Subject: New stovetop pressure cooker

We need a family pressure cooker for home kitchens, in the 6-litre class. Our customers want stews and pulses done quickly, but many distrust pressure, so safety has to be obvious. We plan 100,000 a year at a middle price.

It must hold at least 5 litres to the brim and go into a cupboard space 500 mm long, 280 mm wide and 260 mm high with the lid on. Empty, it should weigh no more than 3.2 kg. Two hands carry it two thirds full. It has to work on gas, ceramic and induction hobs, cover a 180 mm cooking zone and stand steady when hot.

The cook chooses gentle cooking at 45 to 65 kPa or fast cooking at 75 to 105 kPa, and can let the steam off before opening. Steam must leave away from the hand on the main grip. If the pressure control clogs, something independent of it must open by 160 kPa. If that is blocked too, the cooker must still let go without throwing its lid.

The lid goes on and off in one short movement, and releasing it takes no more than 10 N. It must stay shut while there is more than 4 kPa inside, even if somebody pushes the release with 60 N. A lid that isn't properly closed must not build cooking pressure.

It lives with steam, salt, acid food and gas flames up its sides, and is washed in the sink. The steam passages must open for rinsing without tools.

We are a cookware works. Our presses take blanks up to 500 mm across, and final assembly is by hand, with no time for adhesives to cure.

## Design

**What the pressure does to the size**

The hob zone sets the diameter. A pot of 219 mm bore, with walls leaning 3.5° so that it leaves the punch easily, stands on a ring about 193 mm across and covers the 180 mm zone. A 200 mm bore with the same lean would stand on about 174 mm and miss it. A 240 mm bore would put 19% more force on the lid. At 168 mm deep the chosen pot holds about 5.75 litres.

Steam acts on the lid out to the root of the gasket's lips, at radius 117.5 mm. At 90 kPa that is π × 117.5² × 0.09 = 3.9 kN. At the safety valve's 140 kPa it is 6.1 kN. The lid's fastening and the pot's rim have to be built around these forces.

**Holding the lid down**

A yoke across the lid is the simple alternative. At 160 kPa it carries 6.9 kN in the middle of a 250 mm span. At 200 MPa that needs a steel bar about 25 x 23 mm, which weighs 1.1 kg. A bayonet puts the force into metal that is already there. Six lugs folded in from the lid's skirt drop between six lugs on the pot's flange and turn 30° under them, with 4.7 mm of overlap. Their leading ends dip 2.5 mm to draw the lid onto the gasket.

Each lug carries 650 N at 90 kPa, about 7 mm outside the middle of the pot's wall. Spread over some 53 mm of rim, that bends it to 6 × 650 × 7 / (53 × 1.5²) = 230 MPa, and to 360 MPa at 140 kPa. A 1.0 mm rim would see 2.25 times as much. So the pot is 1.5 mm stainless 304, and I count on the hardness that drawing gives the rim. The lid's lugs, 6 mm of arm on some 45 mm, see about as much. Annealed 304 yields near 210 MPa, so both must be measured. A leaning wall can't be ironed thinner, so the whole pot stays 1.5 mm and pays for it in mass.

The lid is 1.5 mm as well. Flat and clamped at its edge it would reach 0.75 × 0.09 × (122.5/1.5)² = 450 MPa, so it is domed to a 520 mm radius, with a flat middle for the valves and float.

The silicone gasket has two lips. Steam enters between them and presses one on the lid and one on the flange.

**A base for three kinds of hob**

Stainless steel spreads heat poorly, and aluminium doesn't work on induction. About 5 mm of aluminium therefore lies between the pot and a 0.6 mm cap of magnetic 430. A solid 430 base would need about nine times the thickness to spread heat as well. The layers are impact bonded, which also stiffens the floor: alone, 1.5 mm would bear about 240 MPa at 90 kPa. The hob face is hollow by 0.6 mm, to keep it from rocking when heat and pressure push it down.

**Two pressures from one valve**

A weight on the valve is the cheap regulator. On a 6 mm seat it would need 260 g for 90 kPa, and the gentle setting would mean handling a hot loose piece. I use a spring of about 0.32 N/mm. A selector with two face cams pushes down a bush that loads it. At low the spring is compressed 4.6 mm and gives 1.5 N; at high 7.6 mm and 2.5 N. Over 28.3 mm², with the poppet's own weight, that makes about 55 and 89 kPa. At vent a second spring lifts the bush, which holds the poppet 1.2 mm open.

The safety valve has its own body, poppet and spring: 5.3 mm × 0.74 N/mm = 3.9 N, or about 140 kPa. Its fluted cap, 19 mm across, unscrews by hand. It tightens down onto the lid, so the 140 kPa can't rise, and a cap left loose only lets the valve open sooner.

Both valves blow into a closed duct that ends in a slot facing away from the long grip, 60° round from the loop handle on the side away from the selector's tab. Straight over the loop, the jet would pass above a hand there, and at vent only about 20 mm from the tab.

The last way out is a 23 x 9 mm window in the lid's skirt, to one side, clear of both handles. The gasket should bulge through it until its lower lip leaves the flange. I estimate 160 to 250 kPa.

**Making pressure the key to the lock**

A sprung slider in the lid's grip shoots a bolt into a notch of the lower handle. The button at the grip's end pushes it 6 mm to free it. Steam lifts a 2.6 g float, which closes its 8.4 mm hole in the lid and stands 2.8 mm up in the slider. The button then moves only about 0.8 mm, and the bolt stays some 3.7 mm deep in its notch.

The lock must also work the other way round. While the slider is pushed in it covers the float, which can rise only 1.2 mm of the 4 mm that it needs to seal. A sprung catch keeps the slider half in from the moment the grips part until the last degree of closing. A finger on the lower handle trips it, through a slot too narrow for a fingertip.

**Handles near a flame**

Rivets would pierce a pressure wall, so a bent 304 bracket is welded on each side. A phenolic handle seats on its face with one M5 screw. Flame guards of 0.5 mm steel shield the roots. Each handle clears its guard by 0.3 mm and only presses two spring leaves, so the guard carries no load.

The cooker weighs 74 N two thirds full, about 34 N on the long handle and 40 N on the loop. I size them for 70 and 50 N. At 70 N the long handle's seat sees 70 × 68 mm = 4.8 N·m. With 2 kN in the screw, the 19 mm high seat starts to open at 2,000 × 19/6 = 6.3 N·m.

**Making 100,000 a year**

The pot needs a blank of about 440 mm, drawn twice and restruck, with a 12 mm bottom radius. The lid is drawn once, then its lugs are folded in. Phenolic handles are transfer moulded, with pockets to keep sections thin. Housing, trim, cover, selector, slider and catch are injection moulded in PA6-GF30, with mostly 2 to 3 mm walls and draft. The bush is PPSU. Valve parts and float are turned from bar, and the safety valve's cap is then fluted. Screws, nuts, washers, inserts, O-rings, bonded seals, clips and the detent ball are bought.

**Order of assembly**

Bond cap, aluminium and pot; seam the cap and weld on the brackets; fit guards and handles. Fit valves and float to the lid, the safety valve's cap only finger-tight. Load the housing from above with regulator, selector, slider and catch, then close it with trim and cover and three screws from below. Two thumb screws inside the lid hold this unit on. The gasket goes in last. Nothing has to cure.

**Check against the brief**

- Capacity: met, 5.75 litres.
- Cupboard: met, 448 x 248 x 235 mm, button included.
- Mass: missed, 3.7 kg against 3.2. A 1.0 mm pot would save nearly 0.6 kg, but its rim would be overstressed. I know no cheap cure: is 3.7 kg acceptable to you?
- Hobs: the 180 mm zone is covered and the cap is magnetic. Steadiness when hot, and the bond, are to be tested.
- Cooking pressures: met at nominal size, 55 and 89 kPa; spring and cam tolerances must be worked out against the 10 and 14 kPa to spare. Venting: met, the poppet stands 1.2 mm open.
- Independent relief: by calculation about 140 kPa at nominal size; spring tolerance and the rise while blowing aren't yet shown to fit the other 20.
- Last relief: missed with the present window, whose estimate runs up to 250 kPa. If the drawn rim yields at 500 MPa, it takes a set near 200 kPa, so the cooker may be scrap afterwards. The window must grow until the gasket lets go below 200 kPa, yet above the safety valve's 140. Its size has to be found by trials with new and aged gaskets, since it depends on their hardness.
- Steam direction: met. The slot points 120° away from the long grip. The middle of the jet passes the loop handle at 123 × sin 60° − 42 × cos 60° = 86 mm, and at vent the tab stands 104° round from the slot. With the long grip on the cook's left the jet would point toward the cook, so the instructions must have it set to the right. Is that enough for you?
- Lid movement: met, 30°.
- Release force: the spring takes 3 to 7 N, which leaves 3 N for friction; to be tested.
- Shut above 4 kPa: met by calculation once the float is up, if the slider holds; the float drops only below about 0.5 kPa, and at 60 N its pin bends to under 10 MPa. The hot nylon slider's strength at 60 N is still to be worked out. Missed if somebody holds the button in from cold: on 2 kW of boiling about 5 kPa could build behind an unlocked lid, and on an induction boost of some 2.5 kW about 5 × (2.5/2)² = 8 kPa. The way past the float must widen until even this stays below 4 kPa, and the float must get lighter, so that a modest gas flame still lifts it; both are to be tested.
- Half-closed lid: to be tested. On 2 kW of boiling I expect about 5 kPa. That too is over 4 kPa behind an unlocked lid, so the wider way must cure both.
- Carrying: met with two hands at 34 N × 68 mm = 2.3 N·m, if heat and shrinkage of the phenolic leave the screw 730 N; to be tested. Lifted by the long grip alone, the seat sees 9.8 N·m and starts to open, though with 2 kN in the screw it parts only at 2,000 × 19/2 = 19 N·m. The phenolic must still be tested with the pot lifted so.
- Rinsing: met. The regulator and the duct lie open once the unit is lifted off by hand. That also lays the safety valve bare, and its cap unscrews to free spring and poppet; under a fixed cap the poppet would have to be pushed up through the spout with a thin stick. I estimate 100 N to squeeze the valve's O-ring, so the cap needs 0.2 × 100 × 14 = 280 N·mm, or about 30 N at its edge.
- Works' limits: met, a 440 mm blank and no adhesive.
- Salt, acid, flames: not shown. The anodised float's corrosion and the handles' heat over gas are to be tested.
- Obvious safety: the float's red stem rises 4 mm in the cover under pressure; to be tested with cooks.
- Price: not costed.

Two more weak spots: a very low flame may not lift the float (I estimate 0.6 kW of net boiling), and the nylon's life in steam needs an ageing test.

The model that follows doesn't have the larger relief window, the wider way past the float or the lighter float yet. These, the open proofs of lugs, safety valve and slider, and the long handle's load test hold up its release, because people could be burnt.

design.py (build123d, millimetres) builds the pieces and their assembly, and ends with product, the parts list, where each made piece names the folder of its shop programs. Its other words: bodies: what moves as one, the first standing still; joins: how the copies of a body hold; joints: a tree, each at 0 in the pose drawn; after: joints that move first; holds_by: the pair that keeps a setting, or hand, or load; stops: copies that meet at the end of a range; followers: pushed along until they touch; springs: their two ends; order: each copy with the way it comes from, and how far; show: about six seconds of the product at work; comes_out: pulls right out; carries: the load of its use; yearly: how many are made in a year; spec: the ratings, loads, sizes and flows of such a product; turn: leaves its place by turning. Part 1 of 2:

FILE: design.py
"""Stovetop pressure cooker, 6 litres: bayonet lid, two pressure levels, float lock, safety valve."""
from functools import cache
from math import asin, cos, degrees, hypot, radians, sin, sqrt, tan

from build123d import *


POT_T, CAP_T, LID_T, GUARD_T = 1.5, 0.6, 1.5, 0.5  # sheet thicknesses
TOUCH = 0.05  # between curved faces that screws draw onto each other
# Pot and sandwich base; heights from the hob
POT_R, POT_TAPER, POT_CORNER = 111, 3.5, 12
CAP_H, CAP_TAPER, CAP_CORNER = 11, 8, 1.5
SPREADER_T, DISH, DISH_R = 5, 0.6, 20  # the hob face is hollow, so it stands flat when hot and under pressure
FLOOR_Z = CAP_T + SPREADER_T
# Bayonet: the rim keeps the blank's thickness and the hardness that drawing gives it
LUGS, LID_TURN = 6, 30
RIM_Z, RIM_R, RIM_BEND = 174, 116, 3
LUG_R, LUG_FROM, LUG_SPAN = 121.9, -140.6, 24
# Handle fixings; depths from the pot's wall
FIX_Z, SEAT_DEPTH, POT_SCREW, LOCK_WASHER_T, NUT_H = 148, 28.5, 5, 1.2, 4.7
BRACKET_T, BRACKET_W, BRACKET_H, BRACKET_DEPTH, BRACKET_FOOT, BRACKET_HOLE = 2.5, 21, 19, 22.5, 7, 5.5
GUARD_TOP, GUARD_BOTTOM, GUARD_CORNER, GUARD_BEND = 15, -15, 5, 1.5
# A handle seats on its bracket, clear of the guard; its two pips bend two leaves of the guard, which spring it onto the pot
GUARD_GAP, LEAF_W, LEAF_L, LEAF_SLIT, LEAF_BENT, PIP_X, PIP_Y, PIP_R = 0.3, 3.5, 17, 1.2, 0.3, 13, 7.5, 1.2
LOOP_GUARD = dict(half=39.5, side=-2, depth=19.5)
GRIP_GUARD = dict(half=20, side=-10, depth=9)
# Loop handle
LOOP_Z, LOOP_H, LOOP_RISE, LOOP_REACH, LOOP_HALF, LOOP_BAR, LOOP_ROOT_R = 158.5, 11, 5, 176, 42, 12, 139.5
# Lower handle
LOWER_Z = 176.8
LOWER_ROWS = [(112, 23, 130), (134, 23, 131), (151, 22.3, 141), (168, 21.5, 151), (195, 20.5, 156), (230, 20.5, 157), (272, 22, 153.5)]  # x, half width, keel
STOP_X, STOP_L, STOP_H, STOP_OUT = 187, 27, 8, 23.5
FINGER_W, FINGER_GAP, FINGER_RISE, BEVEL_Y, BEVEL = 5, 0.5, 15, 14, 20
POCKETS_X, POCKET_L, POCKET_W, POCKET_DEPTH = (181, 215, 249), 30, 20, 11
ROOT_POCKETS = [(132.5, 160, 6.5, 33, 1), (152, 165, 21, 19, -1)]  # x, floor, length, width, open side

# Lid and all that it carries; heights from the flat in its middle
LID_Z, LID_R, LID_EDGE, SKIRT_Z = 197, 124, 4.5, -27.5
LID_DOME = dict(apex=2.3, radius=520, flat=0)
PAD_R, PAD_SLOPE = 8, 25  # a lobe of the flat seats the float
# The lid's lugs rise to their tips, so they bear near the pot's wall; their leading ends dip, and draw the lid down on the gasket
HOOK_R, HOOK_FROM, HOOK_SPAN, HOOK_RISE, HOOK_RAMP, HOOK_DIP = 117.2, -142, 24, 15, 5, 2.5
LANCE_FROM, LANCE_SPAN, LANCE_Z, LANCE_W, LANCE_DEPTH = -115, 4.1, -23.2, 4, 2.9
MARK_AT, MARK_R, MARK_SIZE, MARK_DEPTH = -28, 108, 3.5, 0.2
GASKET = [(122.5, -20), (122.5, -16), (121, -14), (118, -12.9), (112.6, -10.8), (112, -12.2), (117.5, -15.6),
          (117.5, -17.7), (112, -21.1), (112.6, -22.6), (116, -22.1), (120, -20)]  # as moulded, 60 Shore A
# Last relief, away from both handles: at 160 to 250 kPa the gasket bulges through a window of the skirt until its lower lip leaves the rim
RELIEF_AT, RELIEF_L, RELIEF_Z, RELIEF_H, RELIEF_CORNER = 80, 23, -19, 9, 2
# Lid handle: housing, trim and cover lie on each other on concentric domes
WALL, RIB, PLAY, DRAFT, SEAM_Z = 2.5, 1.8, 0.2, 1, -19
DECK_Z = 11.5
DECK_DOME = dict(apex=15.5, radius=312.5, flat=DECK_Z)
TRIM_DOME = dict(apex=23, radius=320, flat=22.4)
HOUSING_PLAN = dict(x=-5, r=(81, 63), neck=(25, 23), waist=128)  # at the seam and at the trim's apex
TRIM_PLAN = dict(x=0, r=(54.5, 50.5), neck=(23, 21.8), waist=125)
OUTLET_W, OUTLET_H, SLOT_H = 23, 3.5, 4.5
STEAM_TURN = -60  # turns duct, outlet and safety valve from over the loop handle to the side away from the selector's tab
HOOD_T = 1.5
COVER_ROWS = [(-32.8, 3, 21.5), (-29, 15.5, 28), (-18, 27.5, 34.5), (0, 32.5, 37.5), (25, 31, 37.5), (55, 26.3, 33.5), (90, 22.4, 24.5),
              (130, 20.7, 13.5), (175, 19.9, 4.7), (220, 19.8, 0), (268, 21, -1)]  # x, half width, crown
GRIP_END = 266
TONGUE_X, TONGUE_HALF, RAIL_H = 136, 16.5, 6.5
LID_SCREWS = [(18, 39), (18, -39)]
HEAD_SCREWS, GRIP_SCREW_X, BOSS_D = [(40, 15), (40, -15)], 208, 6.5
# Selector: vent, low and high; how far the cams push the bush down at each
TAB_AT, SETTINGS, CAM_DROPS, DWELL = -136, (0, 32, 64), (0, 2.2, 5.2), 3
TAB_FROM, TAB_TO, TAB_W, TAB_TOP = 52, 67, 11, 22.5
TOWER_D, HUB_T, HUB_TOP, FLANGE_R = 24, 3, 31, 19
DETENT_R, DETENT_AT, DETENT_HOLE, DETENT_FLOOR, BALL_D = 30, -70, 2.8, 1.5, 4
BUSH_TOP, BUSH_H, BUSH_T, FIN_W = 27.5, 6, 2, 3
# Valves, thread M14 x 1.5. On the 6 mm seat the springs give 55, 90 and 140 kPa
VALVE_THREAD, VALVE_PITCH, VALVE_TOP, VALVE_AF, VALVE_BORE, VALVE_LEAD = 14, 1.5, 7, 21, 10, 0.5
UNDERCUT_D, UNDERCUT_Z, UNDERCUT_W, VALVE_NUT_H = 12, -0.5, 2.5, 7
STEP_D, STEP_H, HEX_H, SPOUT_D, SPOUT_Z = 16, 1.2, 4, 13, -17.5
INLET_D, INLET_Z, SPOUT_BORE, SPOUT_FLOOR = 3, -13.5, 5.8, -16
SEAT_D, SEAT_Z, SEAT_L, POPPET_D, POPPET_HEAD, STEM_D, LIFT = 6, -9, 2, 7.6, 2.8, 5, 1.5
REGULATOR_STEM, SAFETY_STEM = 38, 24
VENT_LIFT, CLIP_GROOVE, CLIP_T = 1.2, 4, 0.7  # at vent the bush holds the poppet open by its upper E-clip, DIN 6799
STEM_SEAL_D, STEM_SEAL_BORE, STEM_SEAL_T, SPRING_CLIP_Z = 18, 4.7, 0.4, 22
SAFETY_R, SAFETY_D, SAFETY_ROOF, SAFETY_H, SAFETY_TAPPED, SAFETY_VENT = 33, 19, 12, 14, 8.5, 3
# Float and lock; under pressure the float's red stem rises to just under the mouth of its hole, where no fingertip can push it down
FLOAT_X, FLOAT_Y, FLOAT_LIFT, FLOAT_D, FLOAT_WAIST, FLOAT_NECK, FLOAT_KNOB = 57, 15, 4, 8, 7, 4.5, 6.5
FLOAT_STEM, FLOAT_TOP, FLOAT_PIN, FLOAT_PIN_TOP, FLOAT_COLLAR, FLOAT_COLLAR_H = 3.5, 25.5, 6, 10.5, 10.5, 2
FLOAT_SEAL_D, FLOAT_SEAL_BORE, FLOAT_SEAL_T = 12, 3.8, 2
SLIDER_W, SLIDER_T, STROKE = 18, 3, 6
BOLT_X, BOLT_L, BOLT_W, BOLT_Z, BOLT_SPARE = 160, 10, 4.4, -25, 1.5
BUTTON_X, BUTTON_W, BUTTON_H, POST_X = 250, 16, 8.5, 229
CATCH_W, CATCH_H, CATCH_TRAVEL, CATCH_BITE, CATCH_HOLDS, NOSE_Y, CHEEK_T = 10, 9, 3, 2, 3, -6, 2
WING, SPIGOT_L, SEAL_RING_T = 6, 3, 1

SAFETY_X, SAFETY_Y = -SAFETY_R * cos(radians(STEAM_TURN)), -SAFETY_R * sin(radians(STEAM_TURN))
LID_HOLES = [((0, 0), VALVE_THREAD + 0.2), ((SAFETY_X, SAFETY_Y), VALVE_THREAD + 0.2), ((FLOAT_X, FLOAT_Y), FLOAT_D + 0.4), *[(at, 4.3) for at in LID_SCREWS]]
HOOK_Z = RIM_Z - LID_Z - 0.1
HOOK_ROOT_Z = HOOK_Z - (LID_R - LID_T - HOOK_R) * tan(radians(HOOK_RISE))
HOOK_BEND_Z = HOOK_ROOT_Z + LID_T * tan(radians(45 + HOOK_RISE / 2))
WINDOW_W, WINDOW_H, WINDOW_CORNER = BRACKET_W + 0.5, BRACKET_H + 0.5, 0.5
GUIDE_D, SAFETY_VENT_Z = STEM_D + 0.3, SAFETY_ROOF - SAFETY_VENT / 2 - 0.2
POPPET_BACK, CLIP_Z = SEAT_Z + POPPET_HEAD, BUSH_TOP - SEAT_Z - VENT_LIFT
TONGUE_Z, RAIL_Y = SEAM_Z + WALL, SLIDER_W / 2 + PLAY
OVER_SLIDER, OVER_WING = TONGUE_Z + SLIDER_T + 2 * PLAY, DECK_Z + SLIDER_T + 2 * PLAY
CATCH_TOOTH_Y, CATCH_SEAT_Y = SLIDER_W / 2 + CATCH_TRAVEL - CATCH_BITE, NOSE_Y + WALL + 0.1
SPRING_FOOT = SEAT_Z + VENT_LIFT + SPRING_CLIP_Z + CLIP_T
FLOAT_SEAL_Z = -LID_T - FLOAT_LIFT
BALL_SUNK = sqrt(BALL_D**2 - DETENT_HOLE**2) / 2
BALL_Z = DECK_Z + PLAY - BALL_SUNK
# Springs of hard-drawn stainless wire
REGULATOR_SPRING = dict(wire=0.5, outer=8, active_coils=4, free_length=14.2, fitted_length=BUSH_TOP - BUSH_T - SPRING_FOOT)
VENT_SPRING = dict(wire=0.8, outer=13.5, active_coils=4, free_length=16.5, fitted_length=BUSH_TOP - BUSH_T - DECK_Z - STEM_SEAL_T)
SAFETY_SPRING = dict(wire=0.7, outer=7.5, active_coils=9, free_length=23.5, fitted_length=SAFETY_ROOF - POPPET_BACK)
LOCK_SPRING = dict(wire=0.5, outer=5, active_coils=9, free_length=25.5, fitted_length=BUTTON_X - POST_X)
CATCH_SPRING = dict(wire=0.5, outer=4, active_coils=12, free_length=17, fitted_length=RAIL_Y - CATCH_SEAT_Y)
DETENT_SPRING = dict(wire=0.5, outer=3.8, active_coils=5, free_length=9.1, fitted_length=BALL_Z - BALL_SUNK - DETENT_FLOOR)
CATCH_SPRING_Z, LOCK_SPRING_Z = OVER_SLIDER + CATCH_SPRING["outer"] / 2, TONGUE_Z + PLAY + LOCK_SPRING["outer"] / 2

UP = (Align.CENTER, Align.CENTER, Align.MIN)
DOWN = (Align.CENTER, Align.CENTER, Align.MAX)


def polar(r, angle):
    return r * cos(radians(angle)), r * sin(radians(angle))


def wall_r(z):
    """The outside radius of the pot at height z."""
    return POT_R - (RIM_Z - z) * tan(radians(POT_TAPER))


# On the pot's wall at the long handle: x across, y up the wall, z out of it
FIXING = Plane((wall_r(FIX_Z), 0, FIX_Z), x_dir=(0, 1, 0), z_dir=(cos(radians(POT_TAPER)), 0, -sin(radians(POT_TAPER))))


def turned(points):
    """A solid of revolution about z through (r, z) points."""
    with BuildPart() as part:
        with BuildSketch(Plane.XZ):
            Polygon(*points, align=None)
        revolve(axis=Axis.Z)
    return part.part


def drawn(points, radii, thickness):
    """A round shell of sheet: one face runs through the points, the metal lies to its left."""
    with BuildPart() as part:
        with BuildSketch(Plane.XZ):
            with BuildLine():
                FilletPolyline(*points, radius=radii)
                offset(amount=abs(thickness), side=Side.LEFT if thickness > 0 else Side.RIGHT)
            make_face()
        revolve(axis=Axis.Z)
    return part.part


def filled(points, radii):
    """All that a round shell through the points holds."""
    with BuildPart() as part:
        with BuildSketch(Plane.XZ):
            with BuildLine():
                FilletPolyline(*points, radius=radii)
                Polyline(points[-1], (0, points[-1][1]), points[0])
            make_face()
        revolve(axis=Axis.Z)
    return part.part


def sector(r, start, span):
    with BuildSketch() as sketch:
        with BuildLine():
            arc = CenterArc((0, 0), r, start, span)
            Polyline(arc @ 1, (0, 0), arc @ 0)
        make_face()
    return sketch.sketch


def dome_z(r, apex, radius, flat):
    return min(apex - radius + sqrt(radius**2 - r**2), flat)


def dome(apex, radius, flat, grow=0, reach=190, edge=0):
    """All that lies under a spherical crown with a flat in its middle; grow moves its faces outward."""
    apex, radius, flat = apex + grow, radius + grow, flat + grow
    flat_r = sqrt(radius**2 - (flat - apex + radius) ** 2)
    with BuildPart() as part:
        with BuildSketch(Plane.XZ) as profile:
            with BuildLine():
                crown = RadiusArc((flat_r, flat), (reach, dome_z(reach, apex, radius, flat)), radius)
                Polyline(crown @ 1, (reach, -60), (0, -60), (0, flat), crown @ 0)
            make_face()
            if edge:
                fillet(profile.vertices().group_by(Axis.X)[-1].sort_by(Axis.Y)[-1], edge)
        revolve(axis=Axis.Z)
    return part.part.rotate(Axis.Z, 180)


def lid_form(grow=0):
    with BuildPart() as form:
        for drop in (0, 5):
            with BuildSketch(Plane.XY.offset(grow - drop)):
                r = PAD_R + grow * tan(radians(PAD_SLOPE / 2)) + drop / tan(radians(PAD_SLOPE))
                SlotCenterPoint((FLOAT_X / 2, FLOAT_Y / 2), (FLOAT_X, FLOAT_Y), 2 * r)
        loft(ruled=True)
        add(dome(**LID_DOME, grow=grow, reach=LID_R + grow, edge=LID_EDGE + grow))
    return form.part


def teardrop(x, r, neck, waist, inset=0):
    """A round head that runs by hollow arcs into a neck, with walls that lean in."""
    with BuildPart() as part:
        for z, head, half in zip((SEAM_Z, TRIM_DOME["apex"]), r, neck):
            head, half, length = head - inset, half - inset, waist - x
            hollow = (length**2 + half**2 - head**2) / (2 * (head - half))
            px, py = x + length * head / (head + hollow), (half + hollow) * head / (head + hollow)
            with BuildSketch(Plane.XY.offset(z)):
                with BuildLine():
                    ThreePointArc((px, py), (x - head, 0), (px, -py))
                    RadiusArc((px, -py), (waist, -half), hollow)
                    Polyline((waist, -half), (STOP_X, -half), (STOP_X, half), (waist, half))
                    RadiusArc((waist, half), (px, py), hollow)
                make_face()
        loft(ruled=True)
    return part.part


def arches(rows, rim, fullness, inset=0, count=30):
    """A smooth body along x: arches that stand on rim(x, half width) and rise to a curve through the rows."""
    path, wires = Edge.make_spline([Vector(row) for row in rows]), []
    for k in range(count + 1):
        (x, half, crown), (dx, dy, dz) = path @ (k / count), path % (k / count)
        foot, full = rim(x, half) - inset / 2, fullness(x)
        x, half, crown = x + inset * dy / hypot(dx, dy), half - inset * dx / hypot(dx, dy), crown - inset * (dx * hypot(dx, dy) + dz * dy) / hypot(dx, dy) / max(dx, 0.7)
        side = [(1, 0), (0.97, full), (0.45 + 0.4 * full, 1.6 - full / 2)]
        poles = [(x, half * u, foot + (crown - foot) * v) for u, v in side + [(-u, v) for u, v in side[::-1]]]
        wires.append(Wire([Edge.make_bezier(*poles), Edge.make_line(poles[-1], poles[0])]))
    return Solid.make_loft(wires)


POT_LINE = [(0, FLOOR_Z), (wall_r(FLOOR_Z), FLOOR_Z), (POT_R, RIM_Z)]


def drawn_pot(reach):
    """The pot before its flange is trimmed."""
    return drawn([*POT_LINE, (reach, RIM_Z)], (POT_CORNER, RIM_BEND), POT_T)


def make_pot():
    with BuildPart() as pot:
        add(drawn_pot(LID_R))
        with BuildSketch() as flange:
            with BuildLine():
                for k in range(LUGS):
                    start = LUG_FROM + k * 360 / LUGS
                    lug = CenterArc((0, 0), LUG_R, start, LUG_SPAN)
                    gap = CenterArc((0, 0), RIM_R, start + LUG_SPAN + 0.5, 360 / LUGS - LUG_SPAN - 1)
                    Line(lug @ 1, gap @ 0)
                    Line(gap @ 1, polar(LUG_R, start + 360 / LUGS))
            make_face()
            fillet(flange.vertices(), 1)
        extrude(amount=LID_Z, mode=Mode.INTERSECT)
    return pot.part


def cap_line(height):
    """The inside of the cap and its radii; its wall meets the round of the pot's bottom at CAP_H."""
    foot_r = wall_r(FLOOR_Z) - POT_CORNER * tan(radians(45 - POT_TAPER / 2))
    seam_r = foot_r + sqrt(POT_CORNER**2 - (FLOOR_Z + POT_CORNER - CAP_H) ** 2)
    wall = [(seam_r + (z - CAP_H) * tan(radians(CAP_TAPER)), z) for z in (CAP_T, height)]
    return [(0, CAP_T + DISH), (DISH_R, CAP_T + DISH), *wall], (1000, CAP_CORNER)


def drawn_cap(height):
    return drawn(*cap_line(height), -CAP_T)


def make_spreader():
    """As the bonding blow leaves it: forged out to fill the cap."""
    with BuildPart() as spreader:
        add(filled(*cap_line(CAP_H - 1)))
        add(filled(POT_LINE, POT_CORNER), mode=Mode.SUBTRACT)
    return spreader.part


def make_base_cap():
    with BuildPart() as cap:
        add(drawn_cap(CAP_H + 1))
        split(bisect_by=Plane.XY.offset(CAP_H), keep=Keep.BOTTOM)
    return cap.part


FOOT_TILT = degrees(asin((BRACKET_W + BRACKET_FOOT) / 2 / wall_r(FIX_Z)))


def bracket_line():
    """The face of the bracket that looks at the pot, from the middle to the tip of one foot, which lies tangent to the wall."""
    r, leg, web = wall_r(FIX_Z), BRACKET_W / 2 - BRACKET_T, BRACKET_DEPTH - BRACKET_T
    foot = [(x, (r - x * sin(radians(FOOT_TILT))) / cos(radians(FOOT_TILT)) - r) for x in (leg, BRACKET_W / 2 + BRACKET_FOOT)]
    return [(0, web), (leg, web), *foot]


def make_bracket():
    with BuildPart() as bracket:
        with BuildSketch(Plane.XZ):
            with BuildLine():
                FilletPolyline(*bracket_line(), radius=(BRACKET_T, 2 * BRACKET_T))
                offset(amount=BRACKET_T, side=Side.LEFT)
            make_face()
        extrude(amount=BRACKET_H / 2, both=True)
        mirror(about=Plane.YZ)
        with Locations((0, 0, BRACKET_DEPTH)):
            Hole(BRACKET_HOLE / 2)
    return bracket.part


def off_wall(depth, z=FIX_Z):
    """All that lies less than depth from the pot's wall as it curves at height z, in the frame of the fixing."""
    return Solid.make_cylinder(wall_r(z) + depth, 120, Plane((0, -60, -wall_r(z)), x_dir=(0, 0, -1), z_dir=(0, 1, 0)))


def shield(half, side, grow=0):
    """The outline of a flame guard and of the handle's root behind it."""
    with BuildSketch() as sketch:
        with BuildLine():
            Polyline((half - 1, side), (half, GUARD_TOP), (-half, GUARD_TOP), (1 - half, side))
            ThreePointArc((1 - half, side), (0, GUARD_BOTTOM), (half - 1, side))
        make_face()
        fillet(sketch.vertices(), GUARD_CORNER)
        if grow:
            offset(amount=grow)
    return sketch.sketch


def guard_form(half, side, depth, grow=0):
    with BuildPart() as form:
        with BuildSketch(Plane.XY.offset(-20)):
            add(shield(half, side, grow))
        extrude(amount=50)
        add(off_wall(depth + grow), mode=Mode.INTERSECT)
        fillet(form.faces().sort_by(Axis.Z)[-1].edges(), GUARD_BEND + GUARD_T + grow)
    return form.part


def guard_window():
    """The corners of the bracket's window, with a slit round the leaf on each side."""
    x, y = WINDOW_W / 2, WINDOW_H / 2
    tip, root, edge = y - LEAF_SLIT, y - LEAF_SLIT - LEAF_L, x + LEAF_W
    right = [(x, -y), (x, tip), (edge, tip), (edge, root), (edge + LEAF_SLIT, root), (edge + LEAF_SLIT, y)]
    return right + [(-u, v) for u, v in right[::-1]]


def make_guard(half, side, depth):
    with BuildPart() as guard:
        add(guard_form(half, side, depth))
        add(guard_form(half, side, depth, -GUARD_T), mode=Mode.SUBTRACT)
        add(off_wall(TOUCH, FIX_Z + GUARD_TOP), mode=Mode.SUBTRACT)
        with BuildSketch() as window:
            Polygon(*guard_window(), align=None)
            fillet(window.vertices(), WINDOW_CORNER)
        extrude(amount=depth, mode=Mode.SUBTRACT)
    return guard.part


def socket(depth):
    """What a handle leaves free for its flame guard, the bracket and the screw."""
    with BuildPart() as room:
        add(FIXING * off_wall(depth + GUARD_GAP))
        with Locations(FIXING.offset(depth)), Locations((PIP_X, PIP_Y), (-PIP_X, PIP_Y)):
            Cone(PIP_R / 2, PIP_R, 2, align=DOWN, mode=Mode.SUBTRACT)
        add(FIXING * off_wall(depth - LEAF_BENT))
        with BuildSketch(FIXING.offset(BRACKET_DEPTH)):
            RectangleRounded(BRACKET_W + 2 * PLAY, BRACKET_H + 2 * PLAY, 0.5)
        extrude(amount=-BRACKET_DEPTH, taper=-POT_TAPER - DRAFT)
        with Locations(FIXING.from_local_coords((0, 0, (BRACKET_DEPTH + SEAT_DEPTH) / 2))):
            Cone(POT_SCREW / 2 + 0.45, POT_SCREW / 2 + 0.35, SEAT_DEPTH - BRACKET_DEPTH + 1, rotation=(0, 90, 0))
    return room.part

def screw_way():
    """The flat seat of a handle's screw, and the way to it, open downward."""
    with BuildPart() as way:
        with BuildSketch(FIXING.offset(SEAT_DEPTH)):
            Polygon((-8, -30), (8, -30), (6, 6), (-6, 6), align=None)
        extrude(amount=60)
    return way.part


LOOP_PLANE = Plane(Pos(LOOP_ROOT_R - 10, 0, LOOP_Z) * Rot(Y=-LOOP_RISE) * Pos(10 - LOOP_ROOT_R, 0))

def make_loop_handle():
    with BuildPart() as loop:
        with BuildSketch(LOOP_PLANE) as plan:
            with BuildLine():
                bow = ThreePointArc((LOOP_REACH - 9, LOOP_HALF - 2), (LOOP_REACH, 0), (LOOP_REACH - 9, 2 - LOOP_HALF))
                Polyline(bow @ 1, (POT_R, -LOOP_HALF), (POT_R, LOOP_HALF), bow @ 0)
            make_face()
            fillet(plan.vertices().group_by(Axis.X)[-1], 22)
            with BuildSketch(mode=Mode.SUBTRACT) as eye:
                add(offset(plan.sketch_local, -LOOP_BAR, mode=Mode.PRIVATE))
                Circle(LOOP_ROOT_R, mode=Mode.SUBTRACT)
                fillet(eye.vertices().group_by(Axis.X)[0], 3)
        for way in (1, -1):
            extrude(plan.sketch, amount=way * LOOP_H / 2, taper=LOOP_RISE + 2)
        fillet([edge for face in loop.faces().filter_by(LOOP_PLANE) for edge in face.edges()], 2.5)
        with BuildPart():
            with BuildSketch(FIXING):
                add(shield(LOOP_GUARD["half"], LOOP_GUARD["side"], 0.7))
            extrude(amount=SEAT_DEPTH + 5)
            add(turned([(0, LOOP_Z + 2), (LOOP_ROOT_R + 0.3, LOOP_Z + 2), (LOOP_ROOT_R - 1, LOOP_Z - 30), (0, LOOP_Z - 30)]), mode=Mode.INTERSECT)
            split(bisect_by=LOOP_PLANE, keep=Keep.BOTTOM)
        add(socket(LOOP_GUARD["depth"]), mode=Mode.SUBTRACT)
        add(screw_way() & Solid.make_cylinder(LOOP_ROOT_R + 2, LOOP_Z), mode=Mode.SUBTRACT)
    return loop.part


def bolt_track():
    """Open toward +y: a ramp pushes the bolt in, then it shoots into a notch with square flanks"""
    inner, end, notch = BOLT_X - STROKE + BOLT_SPARE, BOLT_X + BOLT_SPARE, BOLT_W / 2 + 2 * PLAY
    with BuildPart() as track:
        with BuildSketch(Plane.XY.offset(LID_Z + BOLT_Z - 2)):
            Polygon((inner - 14, -notch), (end, -notch), (end, notch), (inner, notch), (inner, 7), (BOLT_X + 4, 26), (inner - 16, 26), align=None)
        extrude(amount=10, taper=-DRAFT)
    return track.part


def finger_window():
    """The way through the handle for the steel that forms the finger's sloping underside"""
    root, z = -RAIL_Y - WALL, LID_Z + TONGUE_Z + FINGER_GAP
    with BuildPart() as window:
        with BuildSketch(Plane.XY.offset(z + 2.5)):
            with Locations((STOP_X, root - 0.1)):
                Rectangle(FINGER_W + 0.6, NOSE_Y - root + 0.6, align=(Align.CENTER, Align.MIN))
        extrude(amount=-35, taper=-DRAFT)
        split(bisect_by=Plane((STOP_X, root, z), z_dir=(0, *polar(1, 90 + FINGER_RISE))), keep=Keep.BOTTOM)
    return window.part


def lead_in():
    """A bevel on which a low upper grip rides up as the lid closes"""
    with BuildPart() as bevel:
        with BuildSketch(Plane.YZ.offset(POT_R)):
            Polygon((BEVEL_Y - 2, LOWER_Z + 2 * tan(radians(BEVEL))), (BEVEL_Y + 14, LOWER_Z - 14 * tan(radians(BEVEL))), (BEVEL_Y + 20, LOWER_Z + 1), align=None)
        extrude(amount=200)
    return bevel.part


def make_lower_handle():
    rail = RAIL_Y + WALL
    with BuildPart() as handle:
        add(arches(LOWER_ROWS, lambda x, half: LOWER_Z, lambda x: 0.8 + 0.3 / (1 + (x / 160) ** 12), count=16))
        end = Plane((LOWER_ROWS[-1][0] - 0.5, 0, LOWER_Z), z_dir=(1, 0, -0.08))
        split(bisect_by=end, keep=Keep.BOTTOM)
        fillet(handle.faces().sort_by(Axis.X)[-1].edges().sort_by(Axis.Z)[0], 3)
        # Cored pockets
        with BuildSketch(Plane.XY.offset(LOWER_Z)):
            with Locations(*[(x, 0) for x in POCKETS_X]):
                RectangleRounded(POCKET_L, POCKET_W, 4)
        extrude(amount=-POCKET_DEPTH, taper=10, mode=Mode.SUBTRACT)
        for x, z, length, width, way in ROOT_POCKETS:
            with BuildSketch(Plane.XY.offset(z)):
                with Locations((x, 0)):
                    RectangleRounded(length, width, 2)
            extrude(amount=40 * way, taper=-DRAFT, mode=Mode.SUBTRACT)
        add(bolt_track(), mode=Mode.SUBTRACT)
        add(lead_in(), mode=Mode.SUBTRACT)
        with Locations((LID_R + 9, 0, LOWER_Z)):  # the line that the lid's arrow is set to
            Box(20, 1.2, 1, mode=Mode.SUBTRACT)
        # The lug that ends the closing turn
        for z, out, length in ((LOWER_Z - 10, 17.5, STOP_L - 2), (LOWER_Z, STOP_OUT, STOP_L), (LOWER_Z + STOP_H, STOP_OUT - 1, STOP_L - 3)):
            with BuildSketch(Plane.XY.offset(z)):
                lean = max(z - LOWER_Z, 0) * tan(radians(DRAFT))
                with Locations((STOP_X, -(out + rail + lean) / 2)):
                    RectangleRounded(length, out - rail - lean, 2.5)
        loft(ruled=True)
        fillet(handle.edges().group_by(Axis.Z)[-1], 2)
        # Its finger enters a slot of the upper grip, trips the catch and holds the grip down
        with BuildSketch(Plane.XY.offset(LOWER_Z)):
            with Locations((STOP_X, NOSE_Y + 0.1)):
                RectangleRounded(FINGER_W + 0.2, rail + NOSE_Y + 3, 1.2, align=(Align.CENTER, Align.MAX))
        extrude(amount=STOP_H - PLAY, taper=DRAFT)
        add(finger_window(), mode=Mode.SUBTRACT)
        add(skirt_room(), mode=Mode.SUBTRACT)
        add(socket(GRIP_GUARD["depth"]), mode=Mode.SUBTRACT)
        add(screw_way(), mode=Mode.SUBTRACT)
    return handle.part


def skirt_room():
    low = LID_Z + SKIRT_Z - 2
    return turned([(0, low), (LID_R + 1.5, low), (LID_R + 2.5, LID_Z), (0, LID_Z)]).rotate(Axis.Z, 90)


def drawn_lid(skirt_z):
    with BuildPart() as lid:
        add(lid_form())
        add(lid_form(-LID_T), mode=Mode.SUBTRACT)
        split(bisect_by=Plane.XY.offset(skirt_z))
    return lid.part


def pierced_lid(skirt_z=SKIRT_Z):
    with BuildPart() as lid:
        add(drawn_lid(skirt_z))
        for at, d in LID_HOLES:
            with Locations(at):
                Cylinder(d / 2, LID_T, align=DOWN, mode=Mode.SUBTRACT)
        with BuildSketch(Plane.YZ.rotated((0, 0, RELIEF_AT)).offset(POT_R)):
            with Locations((0, RELIEF_Z)):
                RectangleRounded(RELIEF_L, RELIEF_H, RELIEF_CORNER)
        extrude(amount=15, mode=Mode.SUBTRACT)
    return lid.part


def hook():
    """One lug of the lid, from its dipped leading end."""
    with BuildSketch() as section:
        with BuildLine():
            FilletPolyline((HOOK_R, HOOK_Z), (LID_R - LID_T, HOOK_ROOT_Z), (LID_R - LID_T, HOOK_BEND_Z + HOOK_DIP + 0.5), radius=LID_T)
            offset(amount=LID_T, side=Side.RIGHT)
        make_face()
    thinned = offset(section.sketch, -0.03)
    with BuildPart() as lug:
        revolve(Rot(Z=HOOK_RAMP) * (Plane.XZ * section.sketch), Axis.Z, HOOK_SPAN - HOOK_RAMP)
        loft([Pos(0, 0, HOOK_DIP * (f - 1)) * Rot(Z=f * HOOK_RAMP) * (Plane.XZ * thinned) for f in (0, 0.5, 1)])
    return lug.part


def make_lid():
    with BuildPart() as lid:
        add(pierced_lid())
        # Six tabs of the skirt, folded in as lugs
        with BuildSketch(Plane.XY.offset(HOOK_BEND_Z)):
            with PolarLocations(0, LUGS):
                add(sector(LID_R + 1, HOOK_FROM, HOOK_SPAN))
        extrude(amount=-10, mode=Mode.SUBTRACT)
        for k in range(LUGS):  # the skirt's edge runs up to each lug
            with BuildSketch(Plane.YZ.rotated((0, 0, HOOK_FROM + HOOK_SPAN + k * 360 / LUGS)).offset(POT_R)):
                with Locations((0, HOOK_BEND_Z - 2 * LID_T)):
                    Polygon((-1, 0.25), (-1, -2.5), (10, -2.5), align=None)
            extrude(amount=15, mode=Mode.SUBTRACT)
        with PolarLocations(0, LUGS, HOOK_FROM):
            add(hook())
        # A tab, lanced from the skirt and bent in, ends the opening turn
        with BuildSketch(Plane.XY.offset(LANCE_Z)):
            add(sector(LID_R + 1, LANCE_FROM, LANCE_SPAN + 0.2))
        extrude(amount=LANCE_W / 2, both=True, mode=Mode.SUBTRACT)
        with BuildSketch(Plane.XY.offset(LANCE_Z)):
            Polygon(polar(LID_R - LID_T, LANCE_FROM), polar(LID_R, LANCE_FROM),
                    *[polar(r - LANCE_DEPTH, LANCE_FROM + LANCE_SPAN) for r in (LID_R, LID_R - LID_T)], align=None)
        extrude(amount=LANCE_W / 2, both=True)
        # The lid drops in where this coined arrow points along the lower handle
        with BuildPart(mode=Mode.SUBTRACT):
            with BuildSketch():
                with Locations(Rot(Z=MARK_AT) * Pos(MARK_R, 0)):
                    RegularPolygon(MARK_SIZE, 3)
            extrude(amount=SEAM_Z)
            add(dome(**LID_DOME, grow=-MARK_DEPTH), mode=Mode.SUBTRACT)
    return lid.part


def make_gasket():
    return turned(GASKET)


def crown_edges(form):
    """The edges between a domed top and its walls."""
    return [edge for edge in form.faces().filter_by(GeomType.SPHERE).edges() if edge.geom_type == GeomType.BSPLINE or abs(edge.center().Y) > 20 and edge.center().X > 120]


def housing_form(inset=0):
    with BuildPart() as form:
        add(teardrop(**HOUSING_PLAN, inset=inset))
        add(dome(**DECK_DOME, grow=-inset), mode=Mode.INTERSECT)
    return form.part


def duct(x, half, grow=0, length=100):
    """The plan of the steam's way, from x toward the front, before it is turned."""
    with BuildSketch() as plan:
        with Locations((x + grow - length / 2, 0)):
            RectangleRounded(length, 2 * (half + grow), 6 + grow)
    return plan.sketch


def hood(wall=0):
    """The steam's way over the safety valve, up to the trim's outlet; with a wall, the hood that closes it in"""
    with BuildPart() as way:
        with BuildSketch(Plane.XY.offset(DECK_Z - (1 if wall else WALL + 0.5))):
            add(duct(-FLANGE_R - 2.5, OUTLET_W / 2, wall))
        extrude(amount=12, taper=DRAFT)
        add(dome(**TRIM_DOME, grow=wall - WALL - PLAY - HOOD_T), mode=Mode.INTERSECT)
        with Locations((0, 0, SEAM_Z)):
            Cone(*[r - WALL - PLAY for r in TRIM_PLAN["r"]], TRIM_DOME["apex"] - SEAM_Z, align=UP, mode=Mode.INTERSECT)
    return way.part.rotate(Axis.Z, STEAM_TURN)


def make_housing():
    under, guide_z = DECK_Z - WALL, FLOAT_COLLAR_H + FLOAT_LIFT + 2 * PLAY
    with BuildPart() as housing:
        add(housing_form())
        fillet(crown_edges(housing.part), 1.5)
        add(housing_form(WALL), mode=Mode.SUBTRACT)
        add(lid_form(PLAY), mode=Mode.SUBTRACT)
        # Under the deck: the steam duct, whose walls stand on the lid, and bosses for the inserts and the detent
        with BuildPart():
            for grow, taper, mode in ((RIB, 0.5, Mode.ADD), (0, -0.5, Mode.SUBTRACT)):
                with Locations((FLOAT_X, FLOAT_Y, under + 1)):
                    Cone(FLOAT_COLLAR + grow - taper / 4, FLOAT_COLLAR + grow, under + 6, align=DOWN, mode=mode)
                for turn, x, half, length in ((STEAM_TURN, 16, 14, 100), (0, FLOAT_X + 3, 9, FLOAT_X + 7)):  # the float's branch ends inside the main duct
                    extrude(Pos(0, 0, under + 1) * Rot(Z=turn) * duct(x, half, grow, length), amount=-under - 6, taper=taper, mode=mode)
            add(lid_form(TOUCH), mode=Mode.SUBTRACT)
            for places, d, low in ((LID_SCREWS, 10, 0), ([polar(DETENT_R, DETENT_AT)], BALL_D + 4, DETENT_FLOOR - 1.3)):
                with Locations(*[(*at, low) for at in places]):
                    Cone(d / 2, d / 2 + 0.2, under + 1 - low, align=UP)
            add(housing_form(WALL / 2), mode=Mode.INTERSECT)
        with Locations((FLOAT_X, FLOAT_Y, guide_z)):  # the float's guide
            Cylinder(FLOAT_COLLAR / 2, DECK_Z - guide_z, align=UP)
            Cylinder(FLOAT_PIN / 2 + PLAY, DECK_Z, align=UP, mode=Mode.SUBTRACT)
            Cone(FLOAT_PIN / 2 + 1.2, FLOAT_PIN / 2, 1.2, align=UP, mode=Mode.SUBTRACT)
        # The tongue closes the upper grip from below and guides the slider
        with BuildSketch(Plane.XY.offset(SEAM_Z)):
            Polygon((TONGUE_X, -TONGUE_HALF), (GRIP_END - 4, -TONGUE_HALF), (GRIP_END - 4, TONGUE_HALF), (TONGUE_X, TONGUE_HALF), align=None)
            with Locations((STOP_X, -RAIL_Y - WALL - 5)):
                Rectangle(STOP_L + 3, 10, mode=Mode.SUBTRACT)
        extrude(amount=WALL)
        for z, x0, x1, height in ((TONGUE_Z, TONGUE_X + 1, BUTTON_X, RAIL_H), (4.8, FLOAT_X + 13, FLOAT_X + 20, OVER_WING - 5)):
            with BuildSketch(Plane.XY.offset(z)):
                with Locations(*[((x0 + x1) / 2, s * (RAIL_Y + WALL / 2)) for s in (1, -1)]):
                    Rectangle(x1 - x0, WALL)
            extrude(amount=height, taper=DRAFT)
        # The catch slides between two cheeks and through the far rail; the near rail has a slot too narrow for a fingertip
        with BuildSketch(Plane.XY.offset(TONGUE_Z)):
            with Locations(*[(STOP_X + s * ((CATCH_W + CHEEK_T) / 2 + PLAY), CATCH_SEAT_Y) for s in (1, -1)]):
                Rectangle(CHEEK_T, RAIL_Y + CATCH_SEAT_Y + 1, align=(Align.CENTER, Align.MAX))
        extrude(amount=RAIL_H, taper=0.5)
        with BuildSketch(Plane.XY.offset(TONGUE_Z)):
            for s, width in ((1, CATCH_W + 2 * PLAY), (-1, FINGER_W + 1.6)):
                with Locations((STOP_X, s * (RAIL_Y + WALL / 2))):
                    Rectangle(width, WALL + 1)
        extrude(amount=RAIL_H, taper=-0.5, mode=Mode.SUBTRACT)
        with BuildPart():  # posts for the two springs; a chamfer leads the catch's in
            with BuildSketch(Plane.XY.offset(TONGUE_Z)):
                with Locations((STOP_X, RAIL_Y + WALL / 2)):
                    Rectangle(CATCH_SPRING["outer"] - PLAY, WALL)
            extrude(amount=RAIL_H + 0.9, taper=0.5)
            chamfer(edges().group_by(Axis.Z)[-1].sort_by(Axis.Y)[0], 1.5)
        with BuildSketch(Plane.XY.offset(TONGUE_Z)):
            with Locations((POST_X - 1.5, 0)):
                Rectangle(3, LOCK_SPRING["outer"])
        extrude(amount=LOCK_SPRING["outer"] + 0.5, taper=0.5)
        with Locations((GRIP_SCREW_X, 0, SEAM_Z)):
            Cylinder(4.8, 2 * WALL, align=UP)
            Cylinder(3.1, WALL + 0.3, align=UP, mode=Mode.SUBTRACT)
        with Locations((BOLT_X - (BOLT_L + STROKE) / 2, 0, SEAM_Z)):
            Box(BOLT_L + STROKE + PLAY, BOLT_W + 2 * PLAY, WALL, align=UP, mode=Mode.SUBTRACT)
        # On the deck: the selector's tower with slots for the bush, dry above the stem seal on its floor, and the hood
        with Locations((0, 0, DECK_Z)):
            Cone(TOWER_D / 2, TOWER_D / 2 - 0.18, HUB_TOP - DECK_Z - 1, align=UP)
            Cone(TOWER_D / 2 - WALL, TOWER_D / 2 - WALL + 0.2, HUB_TOP - DECK_Z, align=UP, mode=Mode.SUBTRACT)
            Cylinder(POPPET_D / 2 + PLAY, WALL, align=DOWN, mode=Mode.SUBTRACT)
        with BuildSketch(Plane.XY.offset(BUSH_TOP - FIN_W - CAM_DROPS[-1] - PLAY)):
            Rectangle(FIN_W + 2 * PLAY, TOWER_D + 2)
        extrude(amount=HUB_TOP, taper=-0.5, mode=Mode.SUBTRACT)
        add(hood(HOOD_T))
        add(hood(), mode=Mode.SUBTRACT)
        with Locations(*[(*at, DECK_Z) for at in HEAD_SCREWS]):
            Cylinder(1.6, WALL, align=DOWN, mode=Mode.SUBTRACT)
        with Locations((*polar(DETENT_R, DETENT_AT), DETENT_FLOOR)):
            Cone(BALL_D / 2 + 0.05, BALL_D / 2 + 0.15, DECK_Z - DETENT_FLOOR, align=UP, mode=Mode.SUBTRACT)
        with Locations(*LID_SCREWS):
            Cylinder(2.5, under + 0.5, align=UP, mode=Mode.SUBTRACT)
        with Locations((GRIP_SCREW_X, 0, SEAM_Z)):
            Cylinder(1.6, 2 * WALL, align=UP, mode=Mode.SUBTRACT)
    return housing.part


def trim_form(inset=0):
    with BuildPart() as form:
        add(teardrop(**TRIM_PLAN, inset=inset))
        add(dome(**TRIM_DOME, grow=-inset), mode=Mode.INTERSECT)
    return form.part


def trim_slots():
    """The selector's slot, whose ends stop the tab, and the steam outlet."""
    spare = degrees(asin(TAB_W / 2 / (TRIM_PLAN["r"][1] - WALL + 1)))
    with BuildPart() as slots:
        with BuildSketch(Plane.XY.offset(DECK_Z + SLOT_H)):
            add(sector(TAB_TO, TAB_AT - spare, SETTINGS[-1] + 2 * spare))
            Circle(40, mode=Mode.SUBTRACT)
        extrude(amount=-8, taper=-3)
        with BuildSketch(Plane.XY.offset(DECK_Z + OUTLET_H)):
            with Locations(Rot(Z=STEAM_TURN) * Pos(-TAB_FROM, 0)):
                Rectangle(20, OUTLET_W)
        extrude(amount=-7, taper=-3)
    return slots.part


def make_trim():
    hub_r, selector_top = TOWER_D / 2 + PLAY + HUB_T, DECK_Z + PLAY + WALL
    with BuildPart() as trim:
        add(trim_form())
        fillet(crown_edges(trim.part), 1.2)
        add(trim_form(WALL), mode=Mode.SUBTRACT)
        add(dome(**DECK_DOME, grow=TOUCH), mode=Mode.SUBTRACT)
        add(trim_slots(), mode=Mode.SUBTRACT)
        # A sleeve takes the selector's thrust; openings for hub, bosses and slider
        with Locations((0, 0, selector_top)):
            Cone(hub_r + 2.6, hub_r + 2.8, TRIM_DOME["flat"] - 1.5 - selector_top, align=UP)
            Cone(hub_r + 0.7, hub_r + 0.5, 10, align=UP, mode=Mode.SUBTRACT)
        with BuildSketch():
            with Locations(*HEAD_SCREWS):
                Circle(BOSS_D / 2 + 0.35)
            with Locations((FLOAT_X - 9 + 75, 0)):
                RectangleRounded(150, 2 * (TONGUE_HALF + 2 * PLAY), 5)
            with Locations((FLOAT_X + 3, FLOAT_Y)):
                RectangleRounded(3 * WING + 1, 2 * WING + 2, 3)
        extrude(amount=30, both=True, mode=Mode.SUBTRACT)
        # Ticks at vent, low and high
        with BuildPart(mode=Mode.SUBTRACT):
            with BuildSketch():
                with Locations(*[Rot(Z=TAB_AT + a) * Pos(44, 0) for a in SETTINGS]):
                    Rectangle(6, 1.2)
            extrude(amount=30)
            add(dome(**TRIM_DOME, grow=-0.4), mode=Mode.SUBTRACT)
    return trim.part


@cache
def cover_form(inset=0):
    body = arches(COVER_ROWS, lambda x, half: max(dome_z(hypot(x, half), **TRIM_DOME), SEAM_Z) - 2, lambda x: 0.7 + x / 2500, inset)
    return body.split(Plane((GRIP_END - inset, 0, SEAM_Z), z_dir=(1, 0, 0.03)), Keep.BOTTOM)


def cover_notches():
    """The notch for the lower handle's lug, and the button's opening."""
    with BuildPart() as notches:
        with BuildSketch(Plane.XZ.offset(SLIDER_W / 2)) as side:
            with Locations((STOP_X, SEAM_Z - 1)):
                Trapezoid(STOP_L + 5, STOP_H + 2.5, 82, align=(Align.CENTER, Align.MIN))
            fillet(side.vertices().group_by(Axis.Y)[-1], 3)
        extrude(amount=20)
        with BuildSketch(Plane.YZ.offset(GRIP_END - 6)) as end:
            with Locations((0, SEAM_Z - 1)):
                Trapezoid(BUTTON_W + 1.6, WALL + BUTTON_H + 1.5, 87, align=(Align.CENTER, Align.MIN))
            fillet(end.vertices().group_by(Axis.Y)[-1], 2)
        extrude(amount=12)
    return notches.part


def stem_hole():
    """The way of the float's stem through the cover, with a funnel at its foot"""
    r = FLOAT_STEM / 2 + PLAY
    return Pos(FLOAT_X, FLOAT_Y, OVER_WING) * turned([(0, 0), (r + 1, 0), (r + 0.25, 1.5), (r + 0.05, 20), (0, 20)])

def make_cover():
    bosses = [(*at, DECK_Z) for at in HEAD_SCREWS] + [(GRIP_SCREW_X, 0, SEAM_Z + 2 * WALL)]
    with BuildPart() as cover:
        add(cover_form())
        fillet(cover.faces().sort_by(Axis.X)[-1].edges().sort_by(Axis.Z)[-1], 2)
        add(cover_form(WALL), mode=Mode.SUBTRACT)
        add(dome(**TRIM_DOME, grow=TOUCH), mode=Mode.SUBTRACT)
        split(bisect_by=Plane.XY.offset(SEAM_Z))
        add(cover_notches(), mode=Mode.SUBTRACT)
        # Screw bosses, a sleeve for the float's stem, and ribs that hold slider, catch and spring down
        with BuildPart():
            with Locations(*bosses):
                Cone(BOSS_D / 2, BOSS_D / 2 + 0.3, 30, align=UP)
            with Locations((FLOAT_X, FLOAT_Y, OVER_WING)):
                Cone(FLOAT_STEM / 2 + 2, FLOAT_STEM / 2 + 2.2, 20, align=UP)
            for x, length, z in ((FLOAT_X + 9, 8, OVER_WING), (BOLT_X, 12, OVER_SLIDER),
                                 (STOP_X, CATCH_W, TONGUE_Z + CATCH_H + 2 * PLAY), (POST_X + 6, 14, TONGUE_Z + LOCK_SPRING["outer"] + 3 * PLAY)):
                with BuildSketch(Plane.XY.offset(z)):
                    with Locations((x, 0)):
                        Rectangle(length, 1.4)
                extrude(amount=25, taper=-0.5)
            add(cover_form(WALL / 2).fuse(Solid.make_cylinder(FLOAT_X, 8, Plane.XY.offset(DECK_Z))), mode=Mode.INTERSECT)
        for at, depth in zip(bosses, (17, 17, 12.5)):
            with Locations(at):
                Cone(1.25, 1.09, depth, align=UP, mode=Mode.SUBTRACT)
        add(stem_hole(), mode=Mode.SUBTRACT)
    return cover.part


def cam_notch():
    """The room under one face cam, for the fin that points along +y; the cam is level at each setting."""
    reach = TOWER_D / 2 + PLAY + HUB_T + 0.6
    (vent, low, high), (_, low_drop, high_drop) = SETTINGS, CAM_DROPS
    steps = [(vent - 9, 0), (vent + DWELL, 0), (low - DWELL, low_drop), (low + DWELL, low_drop), (high - DWELL, high_drop), (high + 9, high_drop)]
    wires = []
    for (a, drop), lean in zip(steps, (-0.25, 0, 0, 0, 0, 0.25)):
        inner, outer, top = TOWER_D / 2 - 2, reach + 0.6, BUSH_TOP - drop
        wires.append(Rot(Z=-a) * Wire.make_polygon([(lean, inner, DECK_Z), (lean, outer, DECK_Z), (0, outer, top), (0, inner, top)]))
    return Solid.make_loft(wires, ruled=True)


def make_selector():
    low, bore = DECK_Z + PLAY, TOWER_D / 2 + PLAY
    with BuildPart() as selector:
        # Hub with two face cams, and a plate with the detent's seats
        with BuildSketch(Plane.XY.offset(low)):
            Circle(FLANGE_R)
            add(sector(DETENT_R + 5, TAB_AT, DETENT_AT - TAB_AT + 9))
            with Locations(Rot(Z=TAB_AT)):
                Rectangle(TAB_FROM + 1, TAB_W, align=(Align.MIN, Align.CENTER))
            with Locations(*[polar(DETENT_R, DETENT_AT - a) for a in SETTINGS]):
                Circle(DETENT_HOLE / 2, mode=Mode.SUBTRACT)
        extrude(amount=WALL)
        with Locations((0, 0, low)):
            Cone(bore + HUB_T, bore + HUB_T - 0.2, HUB_TOP - low, align=UP)
            Cone(bore + 0.05, bore - 0.13, HUB_TOP - low, align=UP, mode=Mode.SUBTRACT)
        with PolarLocations(0, 2):
            add(cam_notch(), mode=Mode.SUBTRACT)
        # The pointed tab, cored from below
        with BuildPart():
            for inset, mode in ((0, Mode.ADD), (2, Mode.SUBTRACT)):
                for z, length, width in ((DECK_Z - 4, TAB_TO - TAB_FROM, TAB_W + 0.4), (low + WALL, TAB_TO - TAB_FROM - 2.5, TAB_W),
                                         (TAB_TOP - 2.2 * inset, 5 + 1.6 * inset, 3.5 + 1.4 * inset)):
                    with BuildSketch(Plane.XY.offset(z)):
                        with Locations(Rot(Z=TAB_AT) * Pos(TAB_FROM + length / 2 + (z - DECK_Z) * 0.02, 0)):
                            RectangleRounded(length - 2 * inset, width - 2 * inset, 1)
                loft(ruled=True, mode=mode)
            add(dome(**DECK_DOME, grow=PLAY), mode=Mode.SUBTRACT)
    return selector.part


def make_bush():
    r = TOWER_D / 2 - WALL - PLAY
    with BuildPart() as bush:
        add(turned([(STEM_D / 2 + PLAY, 0), (r, 0), (r - 0.1, -BUSH_H), (r - BUSH_T + 0.1, -BUSH_H), (r - BUSH_T, -BUSH_T), (STEM_D / 2 + PLAY, -BUSH_T)]))
        with BuildSketch(Plane.XZ.offset(r - 1)) as fin:
            Rectangle(FIN_W, FIN_W, align=(Align.CENTER, Align.MAX))
            fillet(fin.vertices().group_by(Axis.Y)[-1], FIN_W / 2 - 0.1)
        extrude(amount=TOWER_D / 2 + HUB_T - r + 1)
        mirror(about=Plane.XZ)
    return bush.part


def valve_outline():
    """From the top: thread, undercut, the land that centres it in the lid, and the O-ring's step."""
    r, undercut, thread_end = VALVE_THREAD / 2, UNDERCUT_D / 2, UNDERCUT_Z + UNDERCUT_W
    return [(undercut, VALVE_TOP), (r, VALVE_TOP - r + undercut), (r, thread_end), (undercut, thread_end),
            (undercut, UNDERCUT_Z), (r, UNDERCUT_Z), (r, -LID_T), (STEP_D / 2, -LID_T), (STEP_D / 2, -LID_T - STEP_H)]


def make_valve_body():
    """Its spout is a strainer: five holes face five ways, so no skin or leaf shuts them all."""
    under = -LID_T - STEP_H
    with BuildPart() as body:
        add(turned([(0, VALVE_TOP), *valve_outline(), (SPOUT_D / 2, under), (SPOUT_D / 2, SPOUT_Z + 0.6), (SPOUT_D / 2 - 0.6, SPOUT_Z), (0, SPOUT_Z)]))
        with BuildSketch(Plane.XY.offset(under)):
            RegularPolygon(VALVE_AF / 2, 6, major_radius=False)
        extrude(amount=-HEX_H)
        with Locations((0, 0, VALVE_TOP)):
            for d, z in ((VALVE_BORE, SEAT_Z), (SEAT_D, SEAT_Z - SEAT_L), (SPOUT_BORE, SPOUT_FLOOR), (INLET_D, SPOUT_Z)):
                Cylinder(d / 2, VALVE_TOP - z, align=DOWN, mode=Mode.SUBTRACT)
            Cone(VALVE_BORE / 2, VALVE_BORE / 2 + VALVE_LEAD, VALVE_LEAD, align=DOWN, mode=Mode.SUBTRACT)
        with Locations((0, 0, INLET_Z)), PolarLocations(0, 2, angular_range=180):
            Cylinder(INLET_D / 2, 2 * SPOUT_D, rotation=(90, 0, 0), mode=Mode.SUBTRACT)
    return body.part


def poppet_outline(stem):
    """A cone of 90 degrees that meets the seat's edge at z = 0."""
    r, s, cone = POPPET_D / 2, STEM_D / 2, (POPPET_D - SEAT_D) / 2
    return [(0, -1.2), (SEAT_D / 2 - 1.2, -1.2), (r, cone), (r, POPPET_HEAD), (s + 0.3, POPPET_HEAD), (s, POPPET_HEAD + 0.3), (s, stem - 0.5), (s - 0.5, stem), (0, stem)]


def make_poppet(stem, *grooves):
    with BuildPart() as poppet:
        add(turned(poppet_outline(stem)))
        for groove_z in grooves:
            add(Pos(0, 0, groove_z - 0.05) * ring(STEM_D + 1, CLIP_GROOVE, CLIP_T + 0.05), mode=Mode.SUBTRACT)
    return poppet.part


def make_safety_cap():
    """Fluted, so that wet fingers can unscrew it for rinsing."""
    with BuildPart() as cap:
        Cylinder(SAFETY_D / 2, SAFETY_H, align=UP)
        with PolarLocations(SAFETY_D / 2 + 1, 12):
            Cylinder(2, SAFETY_H, align=UP, mode=Mode.SUBTRACT)
        for d, depth in ((VALVE_THREAD, SAFETY_TAPPED), (VALVE_THREAD - VALVE_PITCH, SAFETY_ROOF), (GUIDE_D, SAFETY_H)):
            Cylinder(d / 2, depth, align=UP, mode=Mode.SUBTRACT)
        with Locations((0, 0, SAFETY_VENT_Z)):
            Cylinder(SAFETY_VENT / 2, SAFETY_D, rotation=(90, 0, 0), mode=Mode.SUBTRACT)
    return cap.part


def float_outline():
    """From the top: stem, locking pin, collar, the waist that lets air and steam by, a centring cone and land, the seal's neck and the tapered knob under it."""
    stem, pin, collar, waist, land, neck, knob = (d / 2 for d in (FLOAT_STEM, FLOAT_PIN, FLOAT_COLLAR, FLOAT_WAIST, FLOAT_D, FLOAT_NECK, FLOAT_KNOB))
    low = FLOAT_SEAL_Z - FLOAT_SEAL_T
    return [(stem - 0.8, FLOAT_TOP), (stem, FLOAT_TOP - 0.8), (stem, FLOAT_PIN_TOP), (pin - 0.3, FLOAT_PIN_TOP), (pin, FLOAT_PIN_TOP - 0.3), (pin, FLOAT_COLLAR_H),
            (collar, FLOAT_COLLAR_H), (collar, 0), (waist, 0), (waist, FLOAT_SEAL_Z + 2), (land, FLOAT_SEAL_Z + 0.7), (land, FLOAT_SEAL_Z),
            (neck, FLOAT_SEAL_Z), (neck, low), (knob, low), (knob, low - 0.8), (FLOAT_SEAL_BORE / 2, low - 2.5)]


def make_float():
    outline = float_outline()
    return turned([(0, outline[0][1]), *outline, (0, outline[-1][1])])


def ring(outer, inner, height, align=UP):
    with BuildPart() as part:
        Cylinder(outer / 2, height, align=align)
        Cylinder(inner / 2, height, align=align, mode=Mode.SUBTRACT)
    return part.part


def make_float_seal():
    return ring(FLOAT_SEAL_D, FLOAT_SEAL_BORE, FLOAT_SEAL_T)


def make_stem_seal():
    """A limp washer round the regulator's stem keeps steam out of the tower and the grip; the vent spring holds its rim down"""
    return ring(STEM_SEAL_D, STEM_SEAL_BORE, STEM_SEAL_T)


def spigot(spring, at, way):
    """The peg that a spring is pushed onto before it is laid in."""
    r = spring["outer"] / 2 - spring["wire"]
    return Plane(at, z_dir=way) * turned([(0, -0.5), (r, -0.5), (r, SPIGOT_L - 1), (r - 0.4, SPIGOT_L), (0, SPIGOT_L)])


# The slider's underside, from over the float down into the grip
SLIDER_LINE = [(FLOAT_X - WING, DECK_Z + PLAY), (FLOAT_X + 20, DECK_Z + PLAY), (BOLT_X - BOLT_L - 1, TONGUE_Z + PLAY), (BUTTON_X + 1, TONGUE_Z + PLAY)]
